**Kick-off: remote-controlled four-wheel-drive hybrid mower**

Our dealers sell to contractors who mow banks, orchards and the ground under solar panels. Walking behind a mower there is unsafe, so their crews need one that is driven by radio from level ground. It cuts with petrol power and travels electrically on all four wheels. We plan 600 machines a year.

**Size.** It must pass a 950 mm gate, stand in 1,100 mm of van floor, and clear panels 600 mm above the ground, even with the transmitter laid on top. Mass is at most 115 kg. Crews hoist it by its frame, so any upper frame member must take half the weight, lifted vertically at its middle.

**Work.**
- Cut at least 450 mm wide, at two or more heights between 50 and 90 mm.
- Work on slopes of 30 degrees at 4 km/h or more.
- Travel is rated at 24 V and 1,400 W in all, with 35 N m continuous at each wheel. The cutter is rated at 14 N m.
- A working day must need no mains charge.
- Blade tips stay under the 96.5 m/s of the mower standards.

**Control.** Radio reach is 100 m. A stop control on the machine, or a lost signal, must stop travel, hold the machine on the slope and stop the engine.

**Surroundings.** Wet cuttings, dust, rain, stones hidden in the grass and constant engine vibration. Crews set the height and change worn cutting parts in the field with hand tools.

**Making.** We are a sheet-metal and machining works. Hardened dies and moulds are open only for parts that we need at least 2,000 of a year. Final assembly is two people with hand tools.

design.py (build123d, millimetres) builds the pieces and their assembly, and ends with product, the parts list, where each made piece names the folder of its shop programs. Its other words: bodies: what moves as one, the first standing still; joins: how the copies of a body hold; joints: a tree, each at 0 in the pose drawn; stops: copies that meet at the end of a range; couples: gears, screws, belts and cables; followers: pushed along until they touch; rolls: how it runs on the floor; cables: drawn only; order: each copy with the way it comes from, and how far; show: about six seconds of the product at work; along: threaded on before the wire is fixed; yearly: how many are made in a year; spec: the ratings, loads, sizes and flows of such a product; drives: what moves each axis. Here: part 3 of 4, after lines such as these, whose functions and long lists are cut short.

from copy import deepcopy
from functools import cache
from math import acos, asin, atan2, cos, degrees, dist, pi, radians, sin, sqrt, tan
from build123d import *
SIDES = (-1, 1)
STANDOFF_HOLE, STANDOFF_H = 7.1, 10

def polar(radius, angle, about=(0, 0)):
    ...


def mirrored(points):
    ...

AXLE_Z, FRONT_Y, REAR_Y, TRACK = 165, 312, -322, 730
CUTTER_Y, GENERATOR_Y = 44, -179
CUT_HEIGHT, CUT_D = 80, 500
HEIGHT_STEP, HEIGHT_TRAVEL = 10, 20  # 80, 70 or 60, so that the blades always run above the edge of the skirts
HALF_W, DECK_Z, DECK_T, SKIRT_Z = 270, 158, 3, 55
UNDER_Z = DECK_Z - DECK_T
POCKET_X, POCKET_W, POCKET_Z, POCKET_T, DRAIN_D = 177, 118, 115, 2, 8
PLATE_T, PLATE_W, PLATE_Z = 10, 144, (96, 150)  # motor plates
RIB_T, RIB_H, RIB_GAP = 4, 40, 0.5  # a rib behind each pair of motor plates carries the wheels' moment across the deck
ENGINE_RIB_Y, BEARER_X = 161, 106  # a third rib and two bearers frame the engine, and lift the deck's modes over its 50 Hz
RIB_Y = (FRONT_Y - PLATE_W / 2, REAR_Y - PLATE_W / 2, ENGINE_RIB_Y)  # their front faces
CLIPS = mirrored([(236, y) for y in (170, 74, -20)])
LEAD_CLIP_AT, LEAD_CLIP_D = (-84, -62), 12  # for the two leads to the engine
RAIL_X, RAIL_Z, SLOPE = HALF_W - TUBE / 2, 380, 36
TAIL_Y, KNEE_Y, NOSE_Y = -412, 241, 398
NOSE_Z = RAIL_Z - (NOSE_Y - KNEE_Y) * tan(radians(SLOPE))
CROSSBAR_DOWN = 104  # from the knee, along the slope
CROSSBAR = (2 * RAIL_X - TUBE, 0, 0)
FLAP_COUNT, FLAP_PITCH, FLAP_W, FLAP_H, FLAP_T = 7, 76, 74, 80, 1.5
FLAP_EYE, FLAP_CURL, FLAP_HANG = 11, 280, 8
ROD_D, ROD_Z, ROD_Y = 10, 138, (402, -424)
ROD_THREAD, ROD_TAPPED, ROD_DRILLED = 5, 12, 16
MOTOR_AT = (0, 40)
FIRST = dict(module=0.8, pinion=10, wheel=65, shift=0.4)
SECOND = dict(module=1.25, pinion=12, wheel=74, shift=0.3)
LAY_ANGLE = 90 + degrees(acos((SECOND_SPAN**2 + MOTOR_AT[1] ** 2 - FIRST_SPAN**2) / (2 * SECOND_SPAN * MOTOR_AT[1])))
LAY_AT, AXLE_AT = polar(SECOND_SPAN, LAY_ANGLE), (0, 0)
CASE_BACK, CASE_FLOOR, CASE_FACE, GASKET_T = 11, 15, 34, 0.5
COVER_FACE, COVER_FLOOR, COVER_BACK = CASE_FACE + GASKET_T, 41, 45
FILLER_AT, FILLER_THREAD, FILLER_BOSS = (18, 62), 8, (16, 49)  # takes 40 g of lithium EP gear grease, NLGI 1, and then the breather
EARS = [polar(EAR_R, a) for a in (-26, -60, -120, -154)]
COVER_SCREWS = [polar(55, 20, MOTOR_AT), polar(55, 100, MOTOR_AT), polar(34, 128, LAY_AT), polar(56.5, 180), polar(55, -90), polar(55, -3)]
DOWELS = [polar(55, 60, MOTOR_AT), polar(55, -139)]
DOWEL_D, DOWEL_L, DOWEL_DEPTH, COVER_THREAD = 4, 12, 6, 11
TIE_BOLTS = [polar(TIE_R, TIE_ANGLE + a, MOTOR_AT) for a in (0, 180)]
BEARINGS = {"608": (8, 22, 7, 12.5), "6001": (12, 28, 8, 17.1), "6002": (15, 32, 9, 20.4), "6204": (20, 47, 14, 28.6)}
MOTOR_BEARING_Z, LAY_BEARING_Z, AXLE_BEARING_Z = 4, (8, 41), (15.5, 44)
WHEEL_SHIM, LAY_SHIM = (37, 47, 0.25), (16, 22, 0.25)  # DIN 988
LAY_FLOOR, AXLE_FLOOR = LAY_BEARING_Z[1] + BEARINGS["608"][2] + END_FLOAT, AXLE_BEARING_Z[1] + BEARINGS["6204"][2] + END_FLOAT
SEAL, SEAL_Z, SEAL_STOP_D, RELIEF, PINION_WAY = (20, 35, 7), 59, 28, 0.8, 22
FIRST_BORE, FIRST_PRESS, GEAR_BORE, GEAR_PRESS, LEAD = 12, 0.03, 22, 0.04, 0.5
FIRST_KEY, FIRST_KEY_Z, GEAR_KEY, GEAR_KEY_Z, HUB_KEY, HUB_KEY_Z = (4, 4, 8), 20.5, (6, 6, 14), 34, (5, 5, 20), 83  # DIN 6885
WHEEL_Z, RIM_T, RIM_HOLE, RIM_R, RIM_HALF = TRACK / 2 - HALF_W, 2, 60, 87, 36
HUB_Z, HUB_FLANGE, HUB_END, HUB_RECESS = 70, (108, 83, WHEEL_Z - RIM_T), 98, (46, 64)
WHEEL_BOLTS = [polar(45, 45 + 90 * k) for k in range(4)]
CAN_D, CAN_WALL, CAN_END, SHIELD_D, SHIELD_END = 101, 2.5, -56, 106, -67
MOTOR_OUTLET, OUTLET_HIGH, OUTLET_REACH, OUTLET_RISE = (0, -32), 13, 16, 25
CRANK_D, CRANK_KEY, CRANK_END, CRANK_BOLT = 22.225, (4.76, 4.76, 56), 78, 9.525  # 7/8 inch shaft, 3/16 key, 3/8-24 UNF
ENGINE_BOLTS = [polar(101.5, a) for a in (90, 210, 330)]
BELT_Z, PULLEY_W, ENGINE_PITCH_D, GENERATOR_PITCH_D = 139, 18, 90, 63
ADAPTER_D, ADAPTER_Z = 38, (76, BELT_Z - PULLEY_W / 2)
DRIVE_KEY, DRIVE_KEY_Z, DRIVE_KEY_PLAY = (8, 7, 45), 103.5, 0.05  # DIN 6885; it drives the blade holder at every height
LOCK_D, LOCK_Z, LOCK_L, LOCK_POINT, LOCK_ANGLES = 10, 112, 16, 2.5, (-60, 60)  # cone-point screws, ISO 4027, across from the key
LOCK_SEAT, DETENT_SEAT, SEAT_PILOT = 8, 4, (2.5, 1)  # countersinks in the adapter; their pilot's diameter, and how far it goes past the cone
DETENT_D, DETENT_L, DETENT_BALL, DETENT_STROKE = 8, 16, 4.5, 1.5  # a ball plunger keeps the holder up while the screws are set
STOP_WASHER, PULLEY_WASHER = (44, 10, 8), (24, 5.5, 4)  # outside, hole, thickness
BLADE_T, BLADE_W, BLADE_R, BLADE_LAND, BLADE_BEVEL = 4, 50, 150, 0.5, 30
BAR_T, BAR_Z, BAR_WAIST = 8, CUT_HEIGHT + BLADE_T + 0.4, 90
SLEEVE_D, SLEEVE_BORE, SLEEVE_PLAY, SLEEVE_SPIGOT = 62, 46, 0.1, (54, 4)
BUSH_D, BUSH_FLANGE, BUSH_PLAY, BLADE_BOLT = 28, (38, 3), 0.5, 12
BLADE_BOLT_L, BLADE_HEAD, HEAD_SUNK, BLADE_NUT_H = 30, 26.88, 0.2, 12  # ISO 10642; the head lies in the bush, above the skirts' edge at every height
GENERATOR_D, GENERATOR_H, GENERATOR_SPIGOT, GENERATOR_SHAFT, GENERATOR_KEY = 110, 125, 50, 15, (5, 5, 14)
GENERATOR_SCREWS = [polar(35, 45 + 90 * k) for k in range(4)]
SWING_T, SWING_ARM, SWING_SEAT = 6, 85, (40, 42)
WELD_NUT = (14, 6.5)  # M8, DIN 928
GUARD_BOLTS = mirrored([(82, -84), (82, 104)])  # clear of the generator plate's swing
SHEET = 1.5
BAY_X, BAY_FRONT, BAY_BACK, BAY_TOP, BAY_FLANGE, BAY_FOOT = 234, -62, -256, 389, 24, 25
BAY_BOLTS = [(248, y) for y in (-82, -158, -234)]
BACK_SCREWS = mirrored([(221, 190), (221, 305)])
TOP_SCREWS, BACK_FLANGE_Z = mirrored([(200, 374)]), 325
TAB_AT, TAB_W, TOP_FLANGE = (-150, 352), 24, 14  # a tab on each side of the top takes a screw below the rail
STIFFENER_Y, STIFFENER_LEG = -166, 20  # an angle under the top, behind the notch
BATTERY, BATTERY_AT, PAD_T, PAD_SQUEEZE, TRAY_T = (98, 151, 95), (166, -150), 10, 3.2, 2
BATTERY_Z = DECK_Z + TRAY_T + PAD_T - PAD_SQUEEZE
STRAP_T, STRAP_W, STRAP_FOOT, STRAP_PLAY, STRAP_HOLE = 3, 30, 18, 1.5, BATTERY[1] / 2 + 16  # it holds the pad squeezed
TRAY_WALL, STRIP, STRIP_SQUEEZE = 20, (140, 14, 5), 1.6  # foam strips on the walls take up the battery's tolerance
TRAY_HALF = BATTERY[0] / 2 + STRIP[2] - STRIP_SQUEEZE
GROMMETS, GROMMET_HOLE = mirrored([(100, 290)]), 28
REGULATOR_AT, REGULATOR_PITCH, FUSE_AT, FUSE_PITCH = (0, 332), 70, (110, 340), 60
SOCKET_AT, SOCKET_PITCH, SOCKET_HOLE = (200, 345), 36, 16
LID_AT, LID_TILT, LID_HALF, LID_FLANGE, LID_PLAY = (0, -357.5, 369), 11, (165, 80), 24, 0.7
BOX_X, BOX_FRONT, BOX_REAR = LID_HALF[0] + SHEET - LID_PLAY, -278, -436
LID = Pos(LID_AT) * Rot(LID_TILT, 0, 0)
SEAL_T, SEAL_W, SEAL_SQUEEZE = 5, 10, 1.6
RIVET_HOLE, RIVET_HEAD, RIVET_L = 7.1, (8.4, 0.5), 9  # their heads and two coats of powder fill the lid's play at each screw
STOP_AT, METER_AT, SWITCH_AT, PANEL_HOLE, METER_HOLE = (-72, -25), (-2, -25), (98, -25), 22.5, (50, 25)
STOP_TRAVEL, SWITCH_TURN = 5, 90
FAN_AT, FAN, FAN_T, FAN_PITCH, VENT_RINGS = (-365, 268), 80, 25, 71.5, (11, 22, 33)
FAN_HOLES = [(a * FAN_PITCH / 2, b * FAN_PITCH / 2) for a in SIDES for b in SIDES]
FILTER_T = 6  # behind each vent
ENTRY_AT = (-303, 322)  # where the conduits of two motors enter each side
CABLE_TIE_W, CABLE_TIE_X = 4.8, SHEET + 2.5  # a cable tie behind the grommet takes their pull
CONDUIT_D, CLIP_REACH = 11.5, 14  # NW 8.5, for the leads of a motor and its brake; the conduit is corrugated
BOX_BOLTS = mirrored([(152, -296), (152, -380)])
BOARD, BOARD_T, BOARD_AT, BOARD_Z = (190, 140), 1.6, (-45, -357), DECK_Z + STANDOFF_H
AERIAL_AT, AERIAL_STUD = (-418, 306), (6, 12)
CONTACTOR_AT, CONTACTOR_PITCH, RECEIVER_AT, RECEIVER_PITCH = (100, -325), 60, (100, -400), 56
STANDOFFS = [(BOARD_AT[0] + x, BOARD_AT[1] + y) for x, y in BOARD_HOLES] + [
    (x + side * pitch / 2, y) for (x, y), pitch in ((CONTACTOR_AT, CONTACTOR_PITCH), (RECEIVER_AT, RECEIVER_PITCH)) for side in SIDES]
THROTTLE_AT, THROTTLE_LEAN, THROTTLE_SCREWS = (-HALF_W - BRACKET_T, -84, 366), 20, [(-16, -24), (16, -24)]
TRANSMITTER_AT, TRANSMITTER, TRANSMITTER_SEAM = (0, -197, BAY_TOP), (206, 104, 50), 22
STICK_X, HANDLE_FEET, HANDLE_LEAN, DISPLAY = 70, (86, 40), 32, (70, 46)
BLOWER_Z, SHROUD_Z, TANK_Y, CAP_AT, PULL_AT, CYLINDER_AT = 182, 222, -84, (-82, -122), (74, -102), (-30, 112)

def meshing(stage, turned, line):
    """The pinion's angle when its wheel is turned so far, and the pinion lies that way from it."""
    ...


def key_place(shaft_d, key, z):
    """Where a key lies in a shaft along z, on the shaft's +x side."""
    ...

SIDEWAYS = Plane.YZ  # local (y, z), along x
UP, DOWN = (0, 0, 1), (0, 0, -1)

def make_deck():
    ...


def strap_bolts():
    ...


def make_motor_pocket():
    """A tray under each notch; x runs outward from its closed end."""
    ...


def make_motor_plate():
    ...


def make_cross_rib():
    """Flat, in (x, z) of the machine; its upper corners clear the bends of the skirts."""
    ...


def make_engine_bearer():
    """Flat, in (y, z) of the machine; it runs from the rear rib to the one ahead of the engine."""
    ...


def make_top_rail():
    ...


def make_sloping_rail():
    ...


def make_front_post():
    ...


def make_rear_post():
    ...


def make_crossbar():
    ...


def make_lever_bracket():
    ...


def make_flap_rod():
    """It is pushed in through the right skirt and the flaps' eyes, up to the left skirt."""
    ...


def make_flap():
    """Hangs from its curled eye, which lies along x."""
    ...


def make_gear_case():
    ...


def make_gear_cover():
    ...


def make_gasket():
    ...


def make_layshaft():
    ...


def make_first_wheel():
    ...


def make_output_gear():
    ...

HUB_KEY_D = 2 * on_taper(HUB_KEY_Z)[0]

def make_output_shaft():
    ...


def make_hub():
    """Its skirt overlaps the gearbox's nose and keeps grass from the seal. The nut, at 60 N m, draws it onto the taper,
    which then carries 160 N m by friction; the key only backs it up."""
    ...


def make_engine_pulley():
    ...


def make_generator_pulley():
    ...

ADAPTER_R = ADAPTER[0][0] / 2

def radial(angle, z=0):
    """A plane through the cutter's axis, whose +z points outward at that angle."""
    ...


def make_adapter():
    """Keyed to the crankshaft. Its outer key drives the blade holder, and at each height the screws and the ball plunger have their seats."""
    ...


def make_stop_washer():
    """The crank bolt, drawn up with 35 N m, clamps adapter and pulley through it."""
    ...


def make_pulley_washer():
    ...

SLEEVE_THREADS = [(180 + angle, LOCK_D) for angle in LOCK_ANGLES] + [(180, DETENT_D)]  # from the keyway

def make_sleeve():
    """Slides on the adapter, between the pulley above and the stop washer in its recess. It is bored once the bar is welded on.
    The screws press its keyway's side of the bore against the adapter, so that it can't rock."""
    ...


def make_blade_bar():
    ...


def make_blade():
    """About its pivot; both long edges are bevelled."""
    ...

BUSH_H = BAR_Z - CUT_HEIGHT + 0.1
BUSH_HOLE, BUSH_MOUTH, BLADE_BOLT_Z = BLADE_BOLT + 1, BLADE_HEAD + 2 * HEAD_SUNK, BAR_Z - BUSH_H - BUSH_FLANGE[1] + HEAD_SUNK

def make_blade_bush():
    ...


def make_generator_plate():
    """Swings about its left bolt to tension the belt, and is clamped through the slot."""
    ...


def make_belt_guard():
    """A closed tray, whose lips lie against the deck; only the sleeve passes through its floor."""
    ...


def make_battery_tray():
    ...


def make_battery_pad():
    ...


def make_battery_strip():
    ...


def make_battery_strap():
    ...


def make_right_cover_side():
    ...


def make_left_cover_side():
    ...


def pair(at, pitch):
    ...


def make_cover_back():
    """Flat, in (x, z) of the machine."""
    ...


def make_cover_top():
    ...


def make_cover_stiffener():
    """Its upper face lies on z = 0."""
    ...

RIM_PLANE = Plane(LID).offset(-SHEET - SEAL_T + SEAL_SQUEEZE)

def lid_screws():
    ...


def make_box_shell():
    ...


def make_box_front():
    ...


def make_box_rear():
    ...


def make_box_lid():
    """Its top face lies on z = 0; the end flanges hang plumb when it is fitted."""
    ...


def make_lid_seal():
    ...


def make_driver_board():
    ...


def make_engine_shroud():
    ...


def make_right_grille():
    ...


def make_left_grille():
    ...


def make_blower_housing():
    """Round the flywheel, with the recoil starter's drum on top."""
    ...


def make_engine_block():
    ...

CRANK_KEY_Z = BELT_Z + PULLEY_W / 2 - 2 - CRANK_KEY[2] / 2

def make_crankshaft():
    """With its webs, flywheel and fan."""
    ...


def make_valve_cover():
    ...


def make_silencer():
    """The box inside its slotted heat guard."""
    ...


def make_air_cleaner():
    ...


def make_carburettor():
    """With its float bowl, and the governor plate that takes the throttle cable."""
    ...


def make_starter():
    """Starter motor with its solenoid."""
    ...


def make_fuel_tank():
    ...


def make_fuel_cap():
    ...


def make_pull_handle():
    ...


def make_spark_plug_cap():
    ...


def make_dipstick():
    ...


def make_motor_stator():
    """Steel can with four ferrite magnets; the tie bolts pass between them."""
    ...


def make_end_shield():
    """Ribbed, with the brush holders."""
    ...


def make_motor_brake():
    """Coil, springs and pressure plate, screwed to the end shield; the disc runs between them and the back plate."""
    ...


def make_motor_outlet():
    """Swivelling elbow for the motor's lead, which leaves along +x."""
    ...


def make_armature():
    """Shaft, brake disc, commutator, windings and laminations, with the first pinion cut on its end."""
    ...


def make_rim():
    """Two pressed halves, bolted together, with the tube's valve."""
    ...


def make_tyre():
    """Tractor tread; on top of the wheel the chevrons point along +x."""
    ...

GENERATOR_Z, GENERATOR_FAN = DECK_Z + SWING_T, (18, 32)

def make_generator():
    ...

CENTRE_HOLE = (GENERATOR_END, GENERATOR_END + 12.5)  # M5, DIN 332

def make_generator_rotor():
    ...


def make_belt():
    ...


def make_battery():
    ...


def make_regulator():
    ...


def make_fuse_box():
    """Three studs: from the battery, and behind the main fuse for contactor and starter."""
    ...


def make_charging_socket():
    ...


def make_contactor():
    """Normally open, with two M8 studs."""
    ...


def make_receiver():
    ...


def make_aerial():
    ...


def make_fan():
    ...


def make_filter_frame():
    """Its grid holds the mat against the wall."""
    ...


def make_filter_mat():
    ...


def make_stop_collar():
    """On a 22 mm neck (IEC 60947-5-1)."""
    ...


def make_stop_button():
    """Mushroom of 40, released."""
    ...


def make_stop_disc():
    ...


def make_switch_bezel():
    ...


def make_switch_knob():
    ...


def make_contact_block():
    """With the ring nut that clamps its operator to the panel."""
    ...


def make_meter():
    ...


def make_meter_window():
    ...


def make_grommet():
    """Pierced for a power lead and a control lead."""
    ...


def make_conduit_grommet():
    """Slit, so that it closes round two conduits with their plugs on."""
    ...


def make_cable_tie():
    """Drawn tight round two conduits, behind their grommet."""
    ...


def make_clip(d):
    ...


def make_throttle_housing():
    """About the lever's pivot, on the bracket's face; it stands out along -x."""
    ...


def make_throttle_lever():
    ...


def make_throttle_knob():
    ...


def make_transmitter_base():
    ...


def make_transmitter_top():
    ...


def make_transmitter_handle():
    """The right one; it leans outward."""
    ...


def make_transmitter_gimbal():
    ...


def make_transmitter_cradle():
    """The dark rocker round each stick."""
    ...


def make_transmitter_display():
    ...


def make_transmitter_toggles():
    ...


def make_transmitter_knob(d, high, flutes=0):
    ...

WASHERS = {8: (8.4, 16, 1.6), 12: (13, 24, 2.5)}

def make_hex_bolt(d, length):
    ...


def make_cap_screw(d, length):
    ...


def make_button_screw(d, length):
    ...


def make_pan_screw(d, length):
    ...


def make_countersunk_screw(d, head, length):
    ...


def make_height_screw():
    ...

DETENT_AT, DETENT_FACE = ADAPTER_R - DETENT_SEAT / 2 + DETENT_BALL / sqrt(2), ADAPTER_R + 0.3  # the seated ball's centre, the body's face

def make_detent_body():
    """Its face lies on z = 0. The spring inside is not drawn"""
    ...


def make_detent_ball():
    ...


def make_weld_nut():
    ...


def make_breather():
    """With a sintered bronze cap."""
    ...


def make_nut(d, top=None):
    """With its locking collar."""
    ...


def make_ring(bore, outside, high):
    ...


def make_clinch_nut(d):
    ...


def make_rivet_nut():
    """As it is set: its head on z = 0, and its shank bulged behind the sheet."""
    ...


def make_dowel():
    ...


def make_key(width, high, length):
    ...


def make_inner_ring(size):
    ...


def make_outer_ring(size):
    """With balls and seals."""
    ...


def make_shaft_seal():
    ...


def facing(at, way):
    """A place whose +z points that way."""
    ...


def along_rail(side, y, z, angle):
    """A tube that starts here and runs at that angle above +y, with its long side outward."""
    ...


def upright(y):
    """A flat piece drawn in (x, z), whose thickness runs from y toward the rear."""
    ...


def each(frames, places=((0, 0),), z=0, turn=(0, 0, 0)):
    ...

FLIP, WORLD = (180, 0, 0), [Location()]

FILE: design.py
CORNERS = {"front left": (-1, FRONT_Y), "front right": (1, FRONT_Y), "rear left": (-1, REAR_Y), "rear right": (1, REAR_Y)}
GEARBOXES = [Location(Plane((side * HALF_W, y, AXLE_Z), (0, side, 0), (side, 0, 0))) for side, y in CORNERS.values()]
LAY_TURN = meshing(SECOND, 0, LAY_ANGLE)
MOTOR_TURN = meshing(FIRST, LAY_TURN, degrees(atan2(MOTOR_AT[1] - LAY_AT[1], MOTOR_AT[0] - LAY_AT[0])))
LAYSHAFTS, MOTORS = each(GEARBOXES, [LAY_AT], turn=(0, 0, LAY_TURN)), each(GEARBOXES, [MOTOR_AT])
BEARING_PLACES = {
    "Motor bearing": ("6001", each(MOTORS, z=MOTOR_BEARING_Z)),
    "Case bearing": ("608", each(LAYSHAFTS, z=LAY_BEARING_Z[0])),
    "Cover bearing": ("608", each(LAYSHAFTS, z=LAY_BEARING_Z[1])),
    "Tail bearing": ("6002", each(GEARBOXES, z=AXLE_BEARING_Z[0])),
    "Wheel bearing": ("6204", each(GEARBOXES, z=AXLE_BEARING_Z[1])),
}
TYRE_TURNS = (4, 12, 0, 9)
ENGINE, CUTTER, GENERATOR = Pos(0, CUTTER_Y, DECK_Z), Pos(0, CUTTER_Y, 0), Pos(0, GENERATOR_Y, 0)
BLADES = [CUTTER * Rot(0, 0, angle) * Pos(BLADE_R, 0, 0) for angle in (0, 180)]
LOCKS = [CUTTER * Location(radial(angle, LOCK_Z).offset(ADAPTER_R - (LOCK_SEAT - LOCK_POINT) / 2 + LOCK_L)) for angle in LOCK_ANGLES]
DETENT, KEY_SIDE = CUTTER * Location(radial(0, LOCK_Z)), CUTTER * Rot(0, 0, 180)
FLAPS = [((k - (FLAP_COUNT - 1) / 2) * FLAP_PITCH, y) for y in ROD_Y for k in range(FLAP_COUNT)]
BATTERIES = [Pos(x, y, 0) for x, y in mirrored([BATTERY_AT])]
STRIPS = [Location(Plane((side * TRAY_HALF, 0, DECK_Z + 2 * TRAY_T + TRAY_WALL - STRIP[1] / 2), (0, 1, 0), (-side, 0, 0))) for side in SIDES]
BAY_INSIDE, BAY_OUTSIDE = upright(BAY_BACK + SHEET), upright(BAY_BACK)
VENTS = [Location(Plane((side * (BOX_X - SHEET), *FAN_AT), (0, -side, 0), (-side, 0, 0))) for side in SIDES]
ENTRIES = [Location(Plane((side * BOX_X, *ENTRY_AT), (0, -side, 0), (-side, 0, 0))) for side in SIDES]
TABS = [facing((side * BAY_X, *TAB_AT), (side, 0, 0)) for side in SIDES]
LID_NUTS = [facing((side * BOX_X, y, z), (side, 0, 0)) for side in SIDES for y, z in lid_screws()]
THROTTLE, RADIO = Pos(THROTTLE_AT), Pos(TRANSMITTER_AT)
RADIO_FACE = RADIO * Pos(0, 0, TRANSMITTER[2])
STICKS = each([RADIO_FACE], mirrored([(STICK_X, 0)]))
OUTLETS = [motor * Pos(MOTOR_OUTLET) * Rot(0, 0, 90 + side * (90 - OUTLET_RISE) * (y > 0)) for motor, (side, y) in zip(MOTORS, CORNERS.values())]
SWING_BOLTS = mirrored([(SWING_ARM, GENERATOR_Y)])

if __name__ == "__main__":
    top_rail, sloping_rail, front_post, rear_post = make_top_rail(), make_sloping_rail(), make_front_post(), make_rear_post()
    pocket, plate, tray, flap = make_motor_pocket(), make_motor_plate(), make_battery_tray(), make_flap()
    case, cover, gasket, layshaft, first_wheel = make_gear_case(), make_gear_cover(), make_gasket(), make_layshaft(), make_first_wheel()
    output_gear, output_shaft, hub, rim, tyre = make_output_gear(), make_output_shaft(), make_hub(), make_rim(), make_tyre()
    stator, shield, armature, seal, dowel = make_motor_stator(), make_end_shield(), make_armature(), make_shaft_seal(), make_dowel()
    inner, outer = ({size: make(size) for size in BEARINGS} for make in (make_inner_ring, make_outer_ring))
    rings = lambda kind, name: [place * kind[BEARING_PLACES[name][0]] for place in BEARING_PLACES[name][1]]
    copies = lambda piece, places: [place * piece for place in places]
    assembly = Compound(children=[
        Pos(0, 0, 0) * make_deck(),  # Deck-1
        *copies(pocket, [Pos(side * POCKET_X, y, POCKET_Z) * Rot(0, 0, 90 - 90 * side) for side, y in CORNERS.values()]),  # Motor pocket
        *copies(plate, each(GEARBOXES, z=-DECK_T - PLATE_T)),  # Motor plate
        *copies(make_cross_rib(), [upright(y) for y in RIB_Y]),  # Cross rib
        *copies(make_engine_bearer(), [Location(SIDEWAYS.offset(side * BEARER_X - RIB_T / 2)) for side in SIDES]),  # Engine bearer
        *copies(tray, each(BATTERIES, z=DECK_Z)),  # Battery tray
        *copies(rear_post, [along_rail(side, TAIL_Y, DECK_Z, 90) for side in SIDES]),  # Rear post
        *copies(top_rail, [along_rail(side, TAIL_Y, RAIL_Z, 0) for side in SIDES]),  # Top rail
        *copies(sloping_rail, [along_rail(side, KNEE_Y, RAIL_Z, -SLOPE) for side in SIDES]),  # Sloping rail
        *copies(front_post, [along_rail(side, NOSE_Y, NOSE_Z, -90) for side in SIDES]),  # Front post
        Pos(-CROSSBAR[0] / 2, *polar(CROSSBAR_DOWN, -SLOPE, (KNEE_Y, RAIL_Z))) * Rot(90 - SLOPE, 0, 0) * make_crossbar(),  # Crossbar-1
        Location(SIDEWAYS.offset(THROTTLE_AT[0])) * make_lever_bracket(),  # Lever bracket-1
        *copies(flap, [Pos(x, y, ROD_Z) * Rot(0, 0, 0 if y > 0 else 180) * Rot(-FLAP_HANG, 0, 0) for x, y in FLAPS]),  # Flap
        *copies(make_flap_rod(), [Pos(0, y, ROD_Z) for y in ROD_Y]),  # Flap rod
        *copies(make_cap_screw(ROD_THREAD, 12), [facing((-HALF_W, y, ROD_Z), (-1, 0, 0)) for y in ROD_Y]),  # Rod screw
        # Wheel drives
        *copies(case, GEARBOXES),  # Gear case
        *copies(gasket, each(GEARBOXES, z=CASE_FACE)),  # Gasket
        *copies(cover, GEARBOXES),  # Gear cover
        *copies(dowel, each(GEARBOXES, DOWELS, CASE_FACE - DOWEL_DEPTH)),  # Dowel
        *copies(make_button_screw(5, 20), each(GEARBOXES, COVER_SCREWS, COVER_BACK)),  # Gear cover screw
        *copies(make_breather(), each(GEARBOXES, [FILLER_AT], FILLER_BOSS[1])),  # Breather
        *copies(make_cap_screw(8, 45), each(GEARBOXES, EARS, CASE_FACE)),  # Gearbox bolt
        *copies(stator, MOTORS),  # Motor stator
        *copies(shield, MOTORS),  # Motor end shield
        *copies(make_motor_brake(), MOTORS),  # Motor brake
        *copies(make_motor_outlet(), OUTLETS),  # Motor outlet
        *copies(armature, each(MOTORS, turn=(0, 0, MOTOR_TURN))),  # Armature
        *copies(make_cap_screw(5, 80), each(GEARBOXES, TIE_BOLTS, SHIELD_END, FLIP)),  # Tie bolt
        *copies(layshaft, LAYSHAFTS),  # Layshaft
        *copies(first_wheel, LAYSHAFTS),  # First wheel
        *copies(make_key(*FIRST_KEY), [frame * key_place(FIRST_BORE, FIRST_KEY, FIRST_KEY_Z) for frame in LAYSHAFTS]),  # Layshaft key
        *copies(output_shaft, GEARBOXES),  # Output shaft
        *copies(output_gear, GEARBOXES),  # Output gear
        *copies(make_key(*GEAR_KEY), [frame * key_place(GEAR_BORE, GEAR_KEY, GEAR_KEY_Z) for frame in GEARBOXES]),  # Gear key
        *rings(inner, "Motor bearing"),  # Motor bearing inner
        *rings(outer, "Motor bearing"),  # Motor bearing outer
        *rings(inner, "Case bearing"),  # Case bearing inner
        *rings(outer, "Case bearing"),  # Case bearing outer
        *rings(inner, "Cover bearing"),  # Cover bearing inner
        *rings(outer, "Cover bearing"),  # Cover bearing outer
        *rings(inner, "Tail bearing"),  # Tail bearing inner
        *rings(outer, "Tail bearing"),  # Tail bearing outer
        *rings(inner, "Wheel bearing"),  # Wheel bearing inner
        *rings(outer, "Wheel bearing"),  # Wheel bearing outer
        *copies(make_ring(*WHEEL_SHIM), each(GEARBOXES, z=AXLE_FLOOR - WHEEL_SHIM[2])),  # Wheel shim
        *copies(make_ring(*LAY_SHIM), each(LAYSHAFTS, z=LAY_FLOOR - LAY_SHIM[2])),  # Layshaft shim
        *copies(seal, each(GEARBOXES, z=SEAL_Z)),  # Shaft seal
        *copies(make_key(*HUB_KEY), [frame * key_place(HUB_KEY_D, HUB_KEY, HUB_KEY_Z) for frame in GEARBOXES]),  # Hub key
        *copies(hub, GEARBOXES),  # Hub
        *copies(make_ring(*WASHERS[12]), each(GEARBOXES, z=HUB_END)),  # Hub washer
        *copies(make_nut(12), each(GEARBOXES, z=HUB_END + WASHERS[12][2])),  # Hub nut
        *copies(rim, each(GEARBOXES, z=WHEEL_Z)),  # Rim
        *copies(tyre, [Location(SIDEWAYS) * Pos(y, AXLE_Z, side * TRACK / 2) * Rot(0, 0, turn) for (side, y), turn in zip(CORNERS.values(), TYRE_TURNS)]),  # Tyre
        *copies(make_hex_bolt(10, 16), each(GEARBOXES, WHEEL_BOLTS, WHEEL_Z + RIM_T)),  # Wheel bolt
        # Engine
        ENGINE * make_engine_block(),  # Engine block-1
        ENGINE * make_crankshaft(),  # Crankshaft-1
        ENGINE * make_blower_housing(),  # Blower housing-1
        ENGINE * make_engine_shroud(),  # Engine shroud-1
        ENGINE * make_left_grille(),  # Left grille-1
        ENGINE * make_right_grille(),  # Right grille-1
        ENGINE * make_valve_cover(),  # Valve cover-1
        ENGINE * make_silencer(),  # Silencer-1
        ENGINE * make_air_cleaner(),  # Air cleaner-1
        ENGINE * make_carburettor(),  # Carburettor-1
        ENGINE * make_starter(),  # Starter-1
        ENGINE * make_fuel_tank(),  # Fuel tank-1
        ENGINE * Pos(*CAP_AT, SHROUD_Z + 30) * make_fuel_cap(),  # Fuel cap-1
        ENGINE * Pos(PULL_AT) * Rot(0, 0, -55) * make_pull_handle(),  # Pull handle-1
        ENGINE * Location(Plane((CYLINDER_AT[0] + 54, 181, CYLINDER_AT[1] + 24), (1, 0, 0), (0, 1, 0))) * Rot(0, 0, 180) * make_spark_plug_cap(),  # Spark plug cap-1
        ENGINE * Pos(polar(102, -8)) * make_dipstick(),  # Dipstick-1
        *copies(make_hex_bolt(8, 20), each([CUTTER], ENGINE_BOLTS, UNDER_Z - WASHERS[8][2], FLIP)),  # Engine bolt
        *copies(make_ring(*WASHERS[8]), each([CUTTER], ENGINE_BOLTS, UNDER_Z, FLIP) + each(WORLD, SWING_BOLTS, GENERATOR_Z)),  # Washer M8
        # Cutter
        CUTTER * key_place(CRANK_D, CRANK_KEY, CRANK_KEY_Z) * make_key(*CRANK_KEY),  # Crank key-1
        CUTTER * Pos(0, 0, BELT_Z) * make_engine_pulley(),  # Engine pulley-1
        CUTTER * make_adapter(),  # Adapter-1
        CUTTER * Pos(0, 0, ADAPTER_Z[0] - STOP_WASHER[2]) * make_stop_washer(),  # Stop washer-1
        CUTTER * Pos(0, 0, ADAPTER_Z[0] - STOP_WASHER[2]) * Rot(*FLIP) * make_hex_bolt(CRANK_BOLT, 31.75),  # Crank bolt-1
        KEY_SIDE * key_place(ADAPTER_D, DRIVE_KEY, DRIVE_KEY_Z) * make_key(*DRIVE_KEY),  # Drive key-1
        KEY_SIDE * make_sleeve(),  # Sleeve-1

        CUTTER * Pos(0, 0, BAR_Z) * make_blade_bar(),  # Blade bar-1
        *copies(make_height_screw(), LOCKS),  # Height screw
        DETENT * Pos(0, 0, DETENT_FACE) * make_detent_body(),  # Detent body-1
        DETENT * Pos(0, 0, DETENT_AT) * make_detent_ball(),  # Detent ball-1
        *copies(make_blade(), each(BLADES, z=CUT_HEIGHT)),  # Blade
        *copies(make_blade_bush(), each(BLADES, z=BAR_Z - BUSH_H)),  # Blade bush
        *copies(make_countersunk_screw(BLADE_BOLT, BLADE_HEAD, BLADE_BOLT_L), each(BLADES, z=BLADE_BOLT_Z, turn=FLIP)),  # Blade bolt
        *copies(make_nut(BLADE_BOLT, BLADE_NUT_H), each(BLADES, z=BAR_Z + BAR_T)),  # Blade nut
        # Generator
        GENERATOR * Pos(0, 0, DECK_Z) * make_generator_plate(),  # Generator plate-1
        GENERATOR * Pos(0, 0, GENERATOR_Z) * make_generator(),  # Generator-1
        GENERATOR * Pos(0, 0, GENERATOR_Z) * make_generator_rotor(),  # Generator rotor-1
        *copies(make_cap_screw(6, 16), each([GENERATOR], GENERATOR_SCREWS, DECK_Z, FLIP)),  # Generator screw
        *copies(make_hex_bolt(8, 20), each(WORLD, SWING_BOLTS, GENERATOR_Z + WASHERS[8][2])),  # Swing bolt
        *copies(make_weld_nut(), each(WORLD, SWING_BOLTS, UNDER_Z, FLIP)),  # Swing nut
        GENERATOR * key_place(GENERATOR_SHAFT, GENERATOR_KEY, BELT_Z + 1) * make_key(*GENERATOR_KEY),  # Generator key-1
        GENERATOR * Pos(0, 0, BELT_Z) * make_generator_pulley(),  # Generator pulley-1
        GENERATOR * Pos(0, 0, BELT_Z - PULLEY_W / 2) * Rot(*FLIP) * make_pulley_washer(),  # Pulley washer-1
        GENERATOR * Pos(0, 0, BELT_Z - PULLEY_W / 2 - PULLEY_WASHER[2]) * Rot(*FLIP) * make_button_screw(5, 12),  # Pulley screw-1
        Pos(0, 0, BELT_Z) * make_belt(),  # Belt-1
        Pos(0, 0, 0) * make_belt_guard(),  # Belt guard-1
        *copies(make_hex_bolt(6, 10), each(WORLD, GUARD_BOLTS, UNDER_Z - SHEET, FLIP)),  # Guard bolt
        # Battery bay
        *copies(make_battery_pad(), each(BATTERIES, z=DECK_Z + TRAY_T)),  # Battery pad
        *copies(make_battery_strip(), [battery * strip for battery in BATTERIES for strip in STRIPS]),  # Battery strip
        *copies(make_battery(), each(BATTERIES, z=BATTERY_Z)),  # Battery
        *copies(make_battery_strap(), each(BATTERIES, z=DECK_Z)),  # Battery strap
        *copies(make_hex_bolt(6, 16), each(WORLD, strap_bolts(), DECK_Z + STRAP_T)),  # Strap bolt
        *copies(make_hex_bolt(6, 16), each(WORLD, mirrored(BAY_BOLTS), DECK_Z + SHEET)),  # Deck bolt
        *copies(make_nut(6), each(WORLD, mirrored(BAY_BOLTS), UNDER_Z, FLIP)),  # Deck nut
        Pos(0, 0, 0) * make_left_cover_side(),  # Left cover side-1
        Pos(0, 0, 0) * make_right_cover_side(),  # Right cover side-1
        BAY_INSIDE * make_cover_back(),  # Cover back-1
        Pos(0, 0, 0) * make_cover_top(),  # Cover top-1
        Pos(0, STIFFENER_Y, BAY_TOP - SHEET) * make_cover_stiffener(),  # Cover stiffener-1
        *copies(make_clinch_nut(5), each([BAY_INSIDE], BACK_SCREWS, -SHEET, FLIP) + each([BAY_INSIDE], TOP_SCREWS, 0, FLIP)
                + each(TABS, z=-SHEET, turn=FLIP)),  # Clinch nut M5
        *copies(make_hex_bolt(5, 8), each([BAY_OUTSIDE], BACK_SCREWS) + each([BAY_OUTSIDE], TOP_SCREWS, SHEET)
                + each([BAY_OUTSIDE], pair(REGULATOR_AT, REGULATOR_PITCH) + pair(FUSE_AT, FUSE_PITCH)) + each(TABS, z=SHEET)),  # Panel screw
        *copies(make_grommet(), [wall * Pos(at) * Rot(0, 0, turn) for wall in (BAY_INSIDE, upright(BOX_FRONT)) for at, turn in zip(GROMMETS, (-90, 0))]),  # Grommet
        *copies(make_conduit_grommet(), ENTRIES),  # Conduit grommet
        BAY_INSIDE * Pos(REGULATOR_AT) * Rot(*FLIP) * make_regulator(),  # Regulator-1
        BAY_INSIDE * Pos(FUSE_AT) * Rot(*FLIP) * make_fuse_box(),  # Fuse box-1
        BAY_OUTSIDE * Pos(SOCKET_AT) * make_charging_socket(),  # Charging socket-1
        *copies(make_pan_screw(3, 8), each([BAY_INSIDE], pair(SOCKET_AT, SOCKET_PITCH), 0, FLIP)),  # Socket screw
        # Control box
        Pos(0, 0, 0) * make_box_shell(),  # Box shell-1
        upright(BOX_FRONT) * make_box_front(),  # Box front-1
        upright(BOX_REAR + SHEET) * make_box_rear(),  # Box rear-1
        LID * make_box_lid(),  # Box lid-1
        LID * Pos(0, 0, -SHEET - SEAL_T) * make_lid_seal(),  # Lid seal-1
        *copies(make_rivet_nut(), LID_NUTS),  # Rivet nut
        *copies(make_hex_bolt(5, 12), each(LID_NUTS, z=LID_PLAY + SHEET)),  # Lid screw
        *copies(make_clinch_nut(6), each(WORLD, BOX_BOLTS, DECK_Z + SHEET) + each(WORLD, GUARD_BOLTS, DECK_Z)
                + each(WORLD, strap_bolts(), UNDER_Z, FLIP)),  # Clinch nut M6
        *copies(make_hex_bolt(6, 10), each(WORLD, BOX_BOLTS, UNDER_Z, FLIP)),  # Box bolt
        *copies(make_ring(4, STANDOFF_HOLE, STANDOFF_H), each(WORLD, STANDOFFS, DECK_Z)),  # Standoff
        *copies(make_pan_screw(4, 8), each(WORLD, STANDOFFS[:-4], BOARD_Z + BOARD_T) + each(WORLD, STANDOFFS[-4:], BOARD_Z + 2)),  # Standoff screw
        Pos(*BOARD_AT, BOARD_Z) * make_driver_board(),  # Driver board-1
        Pos(*CONTACTOR_AT, BOARD_Z) * make_contactor(),  # Contactor-1
        Pos(*RECEIVER_AT, BOARD_Z) * make_receiver(),  # Receiver-1
        facing((BOX_X, *AERIAL_AT), (1, 0, 0)) * make_aerial(),  # Aerial-1
        facing((BOX_X - SHEET, *AERIAL_AT), (-1, 0, 0)) * make_nut(AERIAL_STUD[0]),  # Aerial nut-1
        *copies(make_filter_frame(), VENTS),  # Filter frame
        *copies(make_filter_mat(), VENTS),  # Filter mat
        VENTS[0] * Pos(0, 0, FILTER_T) * make_fan(),  # Fan-1
        *copies(make_pan_screw(4, 40), each(VENTS[:1], FAN_HOLES, -SHEET, FLIP)),  # Fan screw
        *copies(make_pan_screw(4, 16), each(VENTS[1:], FAN_HOLES, -SHEET, FLIP)),  # Filter screw
        *copies(make_nut(4), each(VENTS[:1], FAN_HOLES, FILTER_T + FAN_T) + each(VENTS[1:], FAN_HOLES, FILTER_T)),  # Fan nut
        *copies(make_cable_tie(), each(ENTRIES, z=CABLE_TIE_X)),  # Cable tie
        LID * Pos(STOP_AT) * make_stop_disc(),  # Stop disc-1
        LID * Pos(*STOP_AT, 1) * make_stop_collar(),  # Stop collar-1
        LID * Pos(*STOP_AT, 1) * make_stop_button(),  # Stop button-1
        LID * Pos(*STOP_AT, -SHEET) * make_contact_block(),  # Stop contacts-1
        LID * Pos(SWITCH_AT) * make_switch_bezel(),  # Main switch-1
        LID * Pos(SWITCH_AT) * Rot(0, 0, -50) * make_switch_knob(),  # Switch knob-1
        LID * Pos(*SWITCH_AT, -SHEET) * make_contact_block(),  # Switch contacts-1
        LID * Pos(METER_AT) * make_meter(),  # Meter-1
        LID * Pos(METER_AT) * make_meter_window(),  # Meter window-1
        *copies(make_clip(CONDUIT_D), [Pos(x, y, DECK_Z) * Rot(0, 0, 0 if x > 0 else 180) for x, y in CLIPS]),  # Conduit clip
        Pos(*LEAD_CLIP_AT, DECK_Z) * Rot(0, 0, 180) * make_clip(LEAD_CLIP_D),  # Lead clip-1
        *copies(make_button_screw(5, 12), each(WORLD, CLIPS + [LEAD_CLIP_AT], DECK_Z + 2)),  # Clip screw
        *copies(make_nut(5), each(WORLD, CLIPS + [LEAD_CLIP_AT], UNDER_Z, FLIP)),  # Clip nut
        # Throttle and transmitter
        THROTTLE * make_throttle_housing(),  # Throttle housing-1
        THROTTLE * Rot(THROTTLE_LEAN, 0, 0) * make_throttle_lever(),  # Throttle lever-1
        THROTTLE * Rot(THROTTLE_LEAN, 0, 0) * make_throttle_knob(),  # Throttle knob-1
        *copies(make_button_screw(5, 8), [THROTTLE * facing((-2, y, z), (-1, 0, 0)) for y, z in THROTTLE_SCREWS]),  # Throttle screw
        RADIO * make_transmitter_base(),  # Transmitter base-1
        RADIO * make_transmitter_top(),  # Transmitter top-1
        *copies(make_transmitter_handle(), [RADIO_FACE * Rot(0, 0, angle) * Pos(HANDLE_FEET[0], 0, 2) for angle in (0, 180)]),  # Transmitter handle
        *copies(make_transmitter_gimbal(), STICKS),  # Transmitter stick
        *copies(make_transmitter_cradle(), STICKS),  # Stick cradle
        RADIO_FACE * make_transmitter_display(),  # Transmitter display-1
        *copies(make_transmitter_toggles(), each([RADIO_FACE], mirrored([(54, 41)]))),  # Transmitter toggles
        RADIO_FACE * Pos(0, 37) * make_transmitter_knob(17, 15, 8),  # Transmitter knob-1
        *copies(make_transmitter_knob(6, 2.5), each([RADIO_FACE], [(12.5 * (k - 2.5), -33) for k in range(6)])),  # Transmitter button
    ])


# ---------------------------------------------------------------- the product
BLUE, BLACK, ZINC, ALUMINIUM = "#2c49b5 paint", "black plastic", "zinc steel", "aluminium"
S235, S355, DC01, CASE_STEEL = "mild steel S235", "structural steel S355", "steel DC01", "case-hardening steel 16MnCr5"
ALMG = "aluminium EN AW-5754"  # battery cover and control box; steel would add 5 kg
ENGINE_UNIT = "petrol engine Rato RV225-X, 223 cc, 4.4 kW, vertical shaft, 24 V electric and recoil start"
MOTOR_UNIT = "brushed permanent-magnet motor 24 V 350 W 3000 rpm with pinion shaft and built-in spring-applied brake 1.3 N m, 24 V 6 W"
WHEEL_UNIT = "wheel 3.50-6, tractor tyre with tube on a split steel rim"
GENERATOR_UNIT = "permanent-magnet generator 28 V 1 kW, three-phase, fan-cooled"
RADIO_UNIT = "radio transmitter 2.4 GHz, two sticks, with its own cells"
THROTTLE_UNIT = "throttle control with friction pivot"
STOP_UNIT = "emergency stop button 22 mm, twist release, normally closed, 10 A"
SWITCH_UNIT = "rotary selector switch 22 mm, 10 A"
METER_UNIT = "battery meter 24 V, snap-in"


def made(name, material, finish):
    return {name: {"folder": name.lower().replace(" ", "_"), "material": material, "finish": finish}}


def unit(bought, parts):
    """The parts of one bought unit: finish, material, grams and threads of each."""
    return {name: {"bought": bought, "finish": finish, "material": material, "grams": grams, **({"threads": rest[0]} if rest else {})}
            for name, (finish, material, grams, *rest) in parts.items()}


def thread(d, pitch, z0, z1, at=((0, 0),), male=False):
    return [{"male": male, "d": d, "pitch": pitch, "from": [x, y, z0], "to": [x, y, z1]} for x, y in at]


def named(name, numbers):
    return [f"{name}-{n}" for n in numbers]


def upto(name, count):
    return named(name, range(1, count + 1))


def share(name, k, count):
    """The copies that belong to the k-th gearbox."""
    return named(name, range((k - 1) * count + 1, k * count + 1))


def put(copies, way=UP, travel=60, **more):
    return {"put": [copies] if isinstance(copies, str) else copies, "from": list(way), "travel": travel, **more}


def group(name, steps, way=UP, travel=300):
    return [{"group": name, "steps": steps}, put("@" + name, way, travel)]


def first(copies):
    return {"put": [copies] if isinstance(copies, str) else copies}


MADE = [
    *[(name, S235, BLUE) for name in ("Deck", "Motor pocket", "Motor plate", "Cross rib", "Engine bearer", "Battery tray", "Rear post", "Top rail",
                                      "Sloping rail", "Front post", "Crossbar", "Lever bracket", "Generator plate")],
    *[(name, ALMG, BLUE) for name in ("Left cover side", "Right cover side", "Cover back", "Cover top", "Cover stiffener", "Box shell",
                                      "Box front", "Box rear", "Box lid")],
    ("Belt guard", DC01, BLUE),
    ("Flap", DC01, "black paint"), ("Flap rod", "steel C45", ZINC), ("Battery strap", S235, ZINC),
    *[(name, "foam", "black rubber") for name in ("Battery pad", "Battery strip", "Lid seal")],
    ("Gear case", "aluminium A380", ALUMINIUM), ("Gear cover", "aluminium A380", ALUMINIUM), ("Gasket", "card", "dark grey plastic"),
    *[(name, CASE_STEEL, "steel") for name in ("Layshaft", "First wheel", "Output gear")], ("Blade bush", CASE_STEEL, "blackened steel"),
    ("Output shaft", "alloy steel 42CrMo4", ZINC), ("Hub", "steel C45", ZINC), ("Adapter", "steel C45", ZINC), ("Stop washer", S355, ZINC),
    ("Engine pulley", "steel C45", ZINC), ("Generator pulley", "steel C45", ZINC), ("Pulley washer", S355, ZINC), ("Sleeve", S355, ZINC),
    ("Blade bar", S355, ZINC), ("Blade", "spring steel", "black paint"), ("Driver board", "FR4", "green plastic"),
]
# Screws are class 8.8 or better. Those without a lock nut are set with thread-locking compound, which also seals the holes of the
# tie bolts; the height screws, which are undone in use, carry a nylon patch (DIN 267-28). Neither is drawn
STANDARD = {
    "Rod screw": "ISO4762 M5x12", "Dowel": f"ISO2338 {DOWEL_D}x{DOWEL_L}", "Gear cover screw": "ISO7380 M5x20",
    "Gearbox bolt": "ISO4762 M8x45", "Tie bolt": "ISO4762 M5x80", "Hub washer": "ISO7089 M12", "Hub nut": "ISO7040 M12",
    "Wheel bolt": "ISO4017 M10x16", "Engine bolt": "ISO4017 M8x20", "Washer M8": "ISO7089 M8",
    "Blade bolt": f"ISO10642 M12x{BLADE_BOLT_L}", "Generator screw": "ISO4762 M6x16", "Swing bolt": "ISO4017 M8x20",
    "Filter screw": "ISO7045 M4x16", "Pulley screw": "ISO7380 M5x12", "Strap bolt": "ISO4017 M6x16", "Deck bolt": "ISO4017 M6x16",
    "Deck nut": "ISO7040 M6", "Clinch nut M5": "CLINCH M5", "Clinch nut M6": "CLINCH M6", "Panel screw": "ISO4017 M5x8",
    "Guard bolt": "ISO4017 M6x10", "Socket screw": "ISO7045 M3x8", "Box bolt": "ISO4017 M6x10", "Standoff": f"STANDOFF M4x{STANDOFF_H}",
    "Standoff screw": "ISO7045 M4x8", "Fan screw": "ISO7045 M4x40", "Fan nut": "ISO10511 M4", "Aerial nut": "ISO7040 M6",
    "Clip screw": "ISO7380 M5x12", "Clip nut": "ISO7040 M5", "Throttle screw": "ISO7380 M5x8", "Lid screw": "ISO4017 M5x12",
    **{f"{name} {ring}": f"BEARING {size}-2RS" for name, (size, _) in BEARING_PLACES.items() for ring in ("inner", "outer")},
}
ENGINE_PARTS = {
    "Engine block": (ALUMINIUM, ALUMINIUM, 7200, thread(8, 1.25, 0, 18, ENGINE_BOLTS)),
    "Crankshaft": ("dark grey paint", "steel", 4200, thread(CRANK_BOLT, 1.058, CRANK_END - DECK_Z, CRANK_END - DECK_Z + 30)),
    "Blower housing": (BLACK, "PA6-GF30", 750), "Engine shroud": ("#2a2a2c plastic", "PP", 380), "Left grille": ("#2a2a2c plastic", "PP", 15),
    "Right grille": ("#2a2a2c plastic", "PP", 15), "Valve cover": (ZINC, "steel", 130), "Silencer": ("black paint", "steel", 950),
    "Air cleaner": (BLACK, "PP", 330), "Carburettor": (ZINC, ALUMINIUM, 380), "Starter": ("black paint", "steel", 1100),
    "Fuel tank": (BLACK, "HDPE", 350), "Fuel cap": ("#2a2a2c plastic", "PA6", 35), "Pull handle": (BLACK, "PA6", 25),
    "Spark plug cap": ("black rubber", "bakelite", 20), "Dipstick": ("orange plastic", "PA6", 40),
}
RADIO_PARTS = {
    "Transmitter base": (BLACK, "ABS", 330), "Transmitter top": ("#35b8cf plastic", "ABS", 190), "Transmitter handle": ("black paint", ALUMINIUM, 25),
    "Transmitter stick": ("light grey plastic", "ABS", 30), "Stick cradle": (BLACK, "ABS", 4), "Transmitter display": ("#aeb6b2 plastic", "PC", 20),
    "Transmitter toggles": (ZINC, "steel", 8), "Transmitter knob": ("dark grey plastic", "ABS", 4), "Transmitter button": (BLACK, "ABS", 0.08),
}
RADIO_COPIES = [copy for name, count in zip(RADIO_PARTS, (1, 1, 2, 2, 2, 1, 2, 1, 6)) for copy in upto(name, count)]
NECK, RING_NUT = thread(22, 1.5, -1, -14, male=True), thread(22, 1.5, 0, -10)
pieces = {
    **{name: entry for row in MADE for name, entry in made(*row).items()},
    **{name: {"bought": size} for name, size in STANDARD.items()},
    **unit(ENGINE_UNIT, ENGINE_PARTS),
    **unit(RADIO_UNIT, RADIO_PARTS),
    **unit(MOTOR_UNIT, {"Motor stator": ("black paint", "steel", 800), "Motor end shield": (ALUMINIUM, ALUMINIUM, 220), "Armature": ("copper", "steel", 1150),
                        "Motor brake": (ZINC, "steel", 170), "Motor outlet": (BLACK, "PA6", 5)}),
    **unit(WHEEL_UNIT, {"Rim": ("white paint", "steel", 900), "Tyre": ("black rubber", "rubber NR", 1500)}),
    **unit(GENERATOR_UNIT, {"Generator": (ALUMINIUM, ALUMINIUM, 2400, thread(6, 1, 0, 14, GENERATOR_SCREWS)),
                            "Generator rotor": ("steel", "steel", 1500, thread(5, 0.8, *CENTRE_HOLE))}),
    **unit(THROTTLE_UNIT, {"Throttle housing": (ZINC, "steel", 70), "Throttle lever": (ZINC, "steel", 20), "Throttle knob": (BLACK, "PP", 20)}),
    **unit(STOP_UNIT, {"Stop collar": (BLACK, "PA6", 12, NECK), "Stop button": ("#d8262c plastic", "PA6", 13), "Stop contacts": (BLACK, "PA6", 30, RING_NUT)}),
    **unit(SWITCH_UNIT, {"Main switch": (ZINC, "zinc", 25, NECK), "Switch knob": (BLACK, "PA6", 5), "Switch contacts": (BLACK, "PA6", 30, RING_NUT)}),
    **unit(METER_UNIT, {"Meter": ("dark grey plastic", "ABS", 20), "Meter window": ("#8fa39c plastic", "PC", 1)}),
    **unit("legend disc 60 mm for a 22 mm stop button", {"Stop disc": ("#f2e04a plastic", "ABS", 3)}),
    **unit("sealed lead-acid battery 12 V 12 Ah, capped M5 terminals", {"Battery": (BLACK, "ABS", 3800)}),
    **unit("MOSFET rectifier-regulator, three-phase, 27.6 V 40 A", {"Regulator": (ALUMINIUM, ALUMINIUM, 260, thread(5, 0.8, 0, 12, pair((0, 0), REGULATOR_PITCH)))}),
    **unit("fuse box with brass inserts; fuses of 125 A slow (main), 50 A (generator), 10 A (charger) and 5 A (control)",
           {"Fuse box": (BLACK, "PA6", 110, thread(5, 0.8, 0, 10, pair((0, 0), FUSE_PITCH)))}),
    **unit("charging socket, 2 poles, keyed, 30 A", {"Charging socket": ("#f08a1e plastic", "PA6", 12, thread(3, 0.5, 0, 8, pair((0, 0), SOCKET_PITCH)))}),
    **unit("contactor 24 V 200 A, normally open, coil 5 W", {"Contactor": (BLACK, "PA6", 380)}),
    **unit("radio receiver 2.4 GHz, 6 channels on a serial line, 5 V, with failsafe", {"Receiver": (BLACK, "ABS", 15)}),
    **unit("stud aerial 2.4 GHz", {"Aerial": (BLACK, "ABS", 8, thread(AERIAL_STUD[0], 1, 0, -AERIAL_STUD[1], male=True))}),
    **unit("fan 80 x 25, 24 V 2 W", {"Fan": (BLACK, "PBT-GF30", 80)}),
    **unit("cable tie 4.8 mm", {"Cable tie": (BLACK, "PA6", 1)}),
    **unit("P-clip 11.5 mm", {"Conduit clip": (BLACK, "PA6", 2)}),
    **unit("P-clip 12 mm", {"Lead clip": (BLACK, "PA6", 2)}),
    **unit("fan filter 80 x 80, IP54", {"Filter frame": (BLACK, "PA6", 12), "Filter mat": ("dark grey plastic", "foam", 1)}),
    **unit("membrane grommet for a 28 mm hole", {"Grommet": ("black rubber", "rubber EPDM", 5)}),
    **unit("slit grommet for a 28 mm hole, two ways of 11.5 mm", {"Conduit grommet": ("black rubber", "rubber EPDM", 4)}),
    **unit("breather plug M8, sintered bronze", {"Breather": ("brass", "brass", 7, thread(FILLER_THREAD, 1.25, 0, -7, male=True))}),
    **unit("shim DIN 988 37 x 47 x 0.25", {"Wheel shim": ("steel", "steel", 1.3)}),
    **unit("shim DIN 988 16 x 22 x 0.25", {"Layshaft shim": ("steel", "steel", 0.4)}),
    **unit("square weld nut DIN 928 M8", {"Swing nut": (BLUE, "steel", 7, thread(8, 1.25, 0, WELD_NUT[1]))}),
    **unit(f"cone-point set screw ISO 4027 M10 x {LOCK_L}, 45H, with nylon patch",
           {"Height screw": ("blackened steel", "steel", 7, thread(LOCK_D, 1.5, 0, (LOCK_D - LOCK_POINT) / 2 - LOCK_L, male=True))}),
    **unit("ball plunger M8, spring 40 to 70 N, with nylon patch",
           {"Detent body": ("blackened steel", "steel", 4, thread(DETENT_D, 1.25, DETENT_L, 0, male=True)), "Detent ball": ("steel", "steel", 0.4)}),
    **unit("all-metal lock nut DIN 980 V M12", {"Blade nut": (ZINC, "steel", 16, thread(BLADE_BOLT, 1.75, 0, BLADE_NUT_H))}),
    **unit("blind rivet nut M5, small head, knurled", {"Rivet nut": (ZINC, "steel", 2, thread(5, 0.8, -SHEET - 1.2, -RIVET_L))}),
    **unit("cogged wedge V-belt XPZ 687", {"Belt": ("black rubber", "rubber CR", 45)}),
    **unit("shaft seal 20 x 35 x 7", {"Shaft seal": ("black rubber", "rubber NBR", 6)}),
    **unit("parallel key DIN 6885 A 4 x 4 x 8", {"Layshaft key": ("steel", "steel", 1)}),
    **unit("parallel key DIN 6885 A 6 x 6 x 14", {"Gear key": ("steel", "steel", 4)}),
    **unit("parallel key DIN 6885 A 5 x 5 x 20", {"Hub key": ("steel", "steel", 4)}),
    **unit("parallel key DIN 6885 A 8 x 7 x 45", {"Drive key": ("steel", "steel", 19)}),
    **unit("parallel key DIN 6885 A 5 x 5 x 14", {"Generator key": ("steel", "steel", 3)}),
    **unit("parallel key 3/16 x 3/16 x 2 3/16 inch", {"Crank key": ("steel", "steel", 10)}),
    **unit("hexagon bolt 3/8-24 UNF x 1 1/4, grade 8", {"Crank bolt": (ZINC, "steel", 26, thread(CRANK_BOLT, 1.058, 0, -31.75, male=True))}),
}
pieces["Rivet nut"]["set"] = True
pieces["Gear cover"]["threads"] = thread(FILLER_THREAD, 1.25, COVER_FLOOR, FILLER_BOSS[1], [FILLER_AT])
pieces["Sleeve"]["threads"] = [{"male": False, "d": d, "pitch": {LOCK_D: 1.5, DETENT_D: 1.25}[d], "from": [*polar(SLEEVE_D / 2, angle), LOCK_Z],
                                "to": [*polar(ADAPTER_D / 2, angle), LOCK_Z]} for angle, d in SLEEVE_THREADS]

bodies, joints, couples, drives, joins, drive_steps, wheel_steps = {"chassis": []}, [], [], [], [], [], []
for k, ((corner, (side, y)), frame) in enumerate(zip(CORNERS.items(), GEARBOXES), 1):
    one = lambda *names: [f"{name}-{k}" for name in names]
    bearing = lambda name: one(f"{name} inner", f"{name} outer")
    wheel, lay, rotor, outward, inward = f"{corner} wheel", f"{corner} layshaft", f"{corner} armature", (side, 0, 0), (-side, 0, 0)
    bodies[wheel] = one("Output shaft", "Output gear", "Gear key", "Tail bearing inner", "Wheel bearing inner", "Hub key", "Hub", "Hub washer",
                        "Hub nut", "Rim", "Tyre") + share("Wheel bolt", k, 4)
    bodies[lay] = one("Layshaft", "First wheel", "Layshaft key", "Case bearing inner", "Cover bearing inner")
    bodies[rotor] = one("Armature", "Motor bearing inner")
    joints += [{"name": name, "type": "hinge", "on": "chassis", "moves": name, "at": list((frame * Pos(*at, CASE_FACE)).position), "axis": [-1, 0, 0]}
               for name, at in ((wheel, AXLE_AT), (lay, LAY_AT), (rotor, MOTOR_AT))]
    couples += [{"follows": lay, "drive": wheel, "ratio": -SECOND["wheel"] / SECOND["pinion"], "between": one("Layshaft", "Output gear")},
                {"follows": rotor, "drive": lay, "ratio": -FIRST["wheel"] / FIRST["pinion"], "between": one("Armature", "First wheel")}]
    # 1.11 N m at 3000 rpm, through 40.1 to 1 at 80%; the peak is at the bridge's limit of 45 A.
    drives.append({"joint": wheel, "by": one("Motor stator", "Armature"), "rated": 35, "peak": 88, "speed": 449, "brake": True})
    joins += [[*one(a, b), "press"] for a, b in (
        ("Motor bearing outer", "Gear case"), ("Shaft seal", "Gear cover"),
        ("Motor bearing inner", "Armature"), ("Case bearing inner", "Layshaft"), ("Cover bearing inner", "Layshaft"), ("First wheel", "Layshaft"),
        ("Tail bearing inner", "Output shaft"), ("Wheel bearing inner", "Output shaft"), ("Output gear", "Output shaft"))]
    joins += [[dowel, f"Gear case-{k}", "press"] for dowel in share("Dowel", k, 2)]
    joins += [["Deck-1", f"Motor plate-{k}", "weld"], ["Deck-1", f"Motor pocket-{k}", "weld"], [f"Cross rib-{(k + 1) // 2}", f"Motor plate-{k}", "weld"]]
    # The bearings are pressed onto their shafts. The motor goes first into the empty case, warmed to 80 C; gear train and cover slide on cold
    lay_frame = Plane(LAYSHAFTS[k - 1])
    output_set = [first(one("Output shaft")), put(one("Gear key"), (0, side, 0), 15), put(one("Output gear"), inward, 40),
                  put(bearing("Tail bearing"), inward, 20), put(bearing("Wheel bearing"), outward, 80)]
    gear_train = [first(one("Layshaft")), put(one("Layshaft key"), lay_frame.x_dir, 15), put(one("First wheel"), inward, 30),
                  put(bearing("Case bearing"), inward, 20), put(bearing("Cover bearing"), outward, 20),
                  *group(f"{corner} output set", output_set, (frame.position - lay_frame.origin).normalized(), 40)]
    motor = [first(one("Motor stator", "Motor end shield", "Motor brake", "Motor outlet", "Armature")), put(bearing("Motor bearing"), outward, 30)]
    cover_set = [first(one("Gear cover")), put(one("Shaft seal"), inward, 40), put(one("Wheel shim", "Layshaft shim"), inward, 30)]
    drive_steps += group(f"{corner} drive", [
        first(one("Gear case")), put(share("Dowel", k, 2), outward, 20), *group(f"{corner} motor", motor, inward, 40),
        put(share("Tie bolt", k, 2), inward, 100), *group(f"{corner} gear train", gear_train, outward, 50), put(one("Gasket"), outward, 100),
        *group(f"{corner} cover", cover_set, outward, 100), put(share("Gear cover screw", k, 6), outward, 30), put(one("Breather"), outward, 20)], outward, 120)
    drive_steps.append(put(share("Gearbox bolt", k, 4), outward, 60))
    wheel_steps += [put(one("Hub key"), (0, side, 0), 15), put(one("Hub"), outward), put(one("Hub washer"), outward, 30), put(one("Hub nut"), outward, 30),
                    put(one("Rim", "Tyre"), outward, 120), put(share("Wheel bolt", k, 4), outward, 50)]

CRANK_AT = [0, CUTTER_Y, BELT_Z]
bodies |= {"cutter": ["Crankshaft-1", "Crank key-1", "Engine pulley-1", "Adapter-1", "Drive key-1", "Stop washer-1", "Crank bolt-1"],
           "blade holder": ["Sleeve-1", "Blade bar-1", "Detent body-1", *upto("Blade bush", 2), *upto("Blade bolt", 2), *upto("Blade nut", 2)],
           "detent": ["Detent ball-1"],
           "generator": ["Generator rotor-1", "Generator key-1", "Generator pulley-1", "Pulley washer-1", "Pulley screw-1"],
           "throttle": ["Throttle lever-1", "Throttle knob-1"], "main switch": ["Switch knob-1"], "stop button": ["Stop button-1"]}
LID_UP, LID_DOWN = tuple(RIM_PLANE.z_dir), tuple(-RIM_PLANE.z_dir)
UNLOCKED = {f"height screw {k}": 900 for k in (1, 2)}
joints += [
    {"name": "cutter", "type": "hinge", "on": "chassis", "moves": "cutter", "at": CRANK_AT, "axis": list(DOWN)},
    {"name": "cutting height", "type": "slide", "on": "cutter", "moves": "blade holder", "at": CRANK_AT, "axis": list(UP), "range": [-HEIGHT_TRAVEL, 0],
     "after": UNLOCKED, "holds_by": ["Height screw-1", "Adapter-1"]},
    {"name": "detent", "type": "slide", "on": "blade holder", "moves": "detent", "at": list((DETENT * Pos(0, 0, DETENT_AT)).position), "axis": [1, 0, 0],
     "range": [0, DETENT_STROKE]},
    {"name": "generator", "type": "hinge", "on": "chassis", "moves": "generator", "at": [0, GENERATOR_Y, BELT_Z], "axis": list(DOWN)},
    {"name": "throttle", "type": "hinge", "on": "chassis", "moves": "throttle", "at": list(THROTTLE_AT), "axis": [-1, 0, 0], "range": [-15, 25],
     "holds_by": ["Throttle housing-1", "Throttle lever-1"]},
    {"name": "main switch", "type": "hinge", "on": "chassis", "moves": "main switch", "at": list((LID * Pos(SWITCH_AT)).position), "axis": list(LID_DOWN),
     "range": [0, SWITCH_TURN], "holds_by": ["Main switch-1", "Switch knob-1"]},
    {"name": "stop button", "type": "slide", "on": "chassis", "moves": "stop button", "at": list((LID * Pos(STOP_AT)).position), "axis": list(LID_DOWN),
     "range": [0, STOP_TRAVEL], "holds_by": ["Stop collar-1", "Stop button-1"]},
]
for k, (lock, blade) in enumerate(zip(LOCKS, BLADES), 1):
    bodies |= {f"height screw {k}": [f"Height screw-{k}"], f"blade {k}": [f"Blade-{k}"]}
    joints += [{"name": f"height screw {k}", "type": "screw", "on": "blade holder", "moves": f"height screw {k}", "at": list(lock.position),
                "axis": list(Plane(lock).z_dir), "pitch": 1.5, "range": [0, 360 * LOCK_L / 1.5], "comes_out": True},
               {"name": f"blade {k}", "type": "hinge", "on": "blade holder", "moves": f"blade {k}",
                "at": list((blade * Pos(0, 0, CUT_HEIGHT)).position), "axis": list(UP)}]
for k, (x, y) in enumerate(FLAPS, 1):
    bodies[f"flap {k}"] = [f"Flap-{k}"]
    joints.append({"name": f"flap {k}", "type": "hinge", "on": "chassis", "moves": f"flap {k}", "at": [x, y, ROD_Z], "axis": [1, 0, 0], "slack": True})
couples.append({"follows": "generator", "drive": "cutter", "between": ["Generator pulley-1", "Engine pulley-1"], "belt": "Belt-1"})
drives.append({"joint": "cutter", "by": ["Engine block-1", "Crankshaft-1"], "rated": 14, "peak": 14, "speed": 18000})

# MIG welds on the chassis and the blade holder, TIG seams on the control box and under the cover's top
joins += [[f"{a}-{k}", f"{b}-{k}", "weld"] for k in (1, 2) for a, b in (("Rear post", "Top rail"), ("Top rail", "Sloping rail"), ("Sloping rail", "Front post"))]
joins += [[a, f"{b}-{k}", "weld"] for k in (1, 2) for a, b in (
    ("Deck-1", "Rear post"), ("Deck-1", "Front post"), ("Deck-1", "Cross rib"), ("Deck-1", "Battery tray"), ("Crossbar-1", "Sloping rail"),
    ("Deck-1", "Engine bearer"), ("Cross rib-2", "Engine bearer"), ("Cross rib-3", "Engine bearer"), ("Deck-1", "Swing nut"))]
joins += [["Deck-1", "Cross rib-3", "weld"]]
joins += [[f"{a}-1", f"{b}-1", "weld"] for a, b in (
    ("Top rail", "Lever bracket"), ("Sleeve", "Blade bar"), ("Box shell", "Box front"), ("Box shell", "Box rear"), ("Cover top", "Cover stiffener"))]
CLINCHED = ["Left cover side-1"] * 2 + ["Right cover side-1"] * 2 + ["Cover back-1"] * 2 + ["Left cover side-1", "Right cover side-1"]
joins += [[nut, sheet, "press"] for nut, sheet in zip(upto("Clinch nut M5", len(CLINCHED)), CLINCHED)]
joins += [[part, "Box shell-1", "press"] for part in upto("Clinch nut M6", 4) + upto("Standoff", len(STANDOFFS))]
joins += [[nut, "Box shell-1", "stake"] for nut in upto("Rivet nut", 4)]
joins += [[nut, "Deck-1", "press"] for nut in named("Clinch nut M6", range(5, 13))]
joins += [[grommet, sheet, "snap"] for grommet, sheet in zip(upto("Grommet", 4), ["Cover back-1"] * 2 + ["Box front-1"] * 2)]
joins += [[grommet, "Box shell-1", "snap"] for grommet in upto("Conduit grommet", 2)]
joins += [[f"Battery pad-{k}", f"Battery tray-{k}", "glue"] for k in (1, 2)]
joins += [[strip, f"Battery tray-{k}", "glue"] for k in (1, 2) for strip in share("Battery strip", k, 2)]
joins += [["Lid seal-1", "Box lid-1", "glue"], ["Meter-1", "Box lid-1", "snap"], ["Transmitter base-1", "Cover top-1", "rests"]]

LEFT, RIGHT, AHEAD, ASTERN = (-1, 0, 0), (1, 0, 0), (0, 1, 0), (0, -1, 0)


def under_rail(name, lift):
    """Three copies a side, which go in sideways under the top rails."""
    return [{"put": share(name, k, 3), "path": [[0, 0, lift], [side * 80, 0, 0]]} for k, side in enumerate(SIDES, 1)]
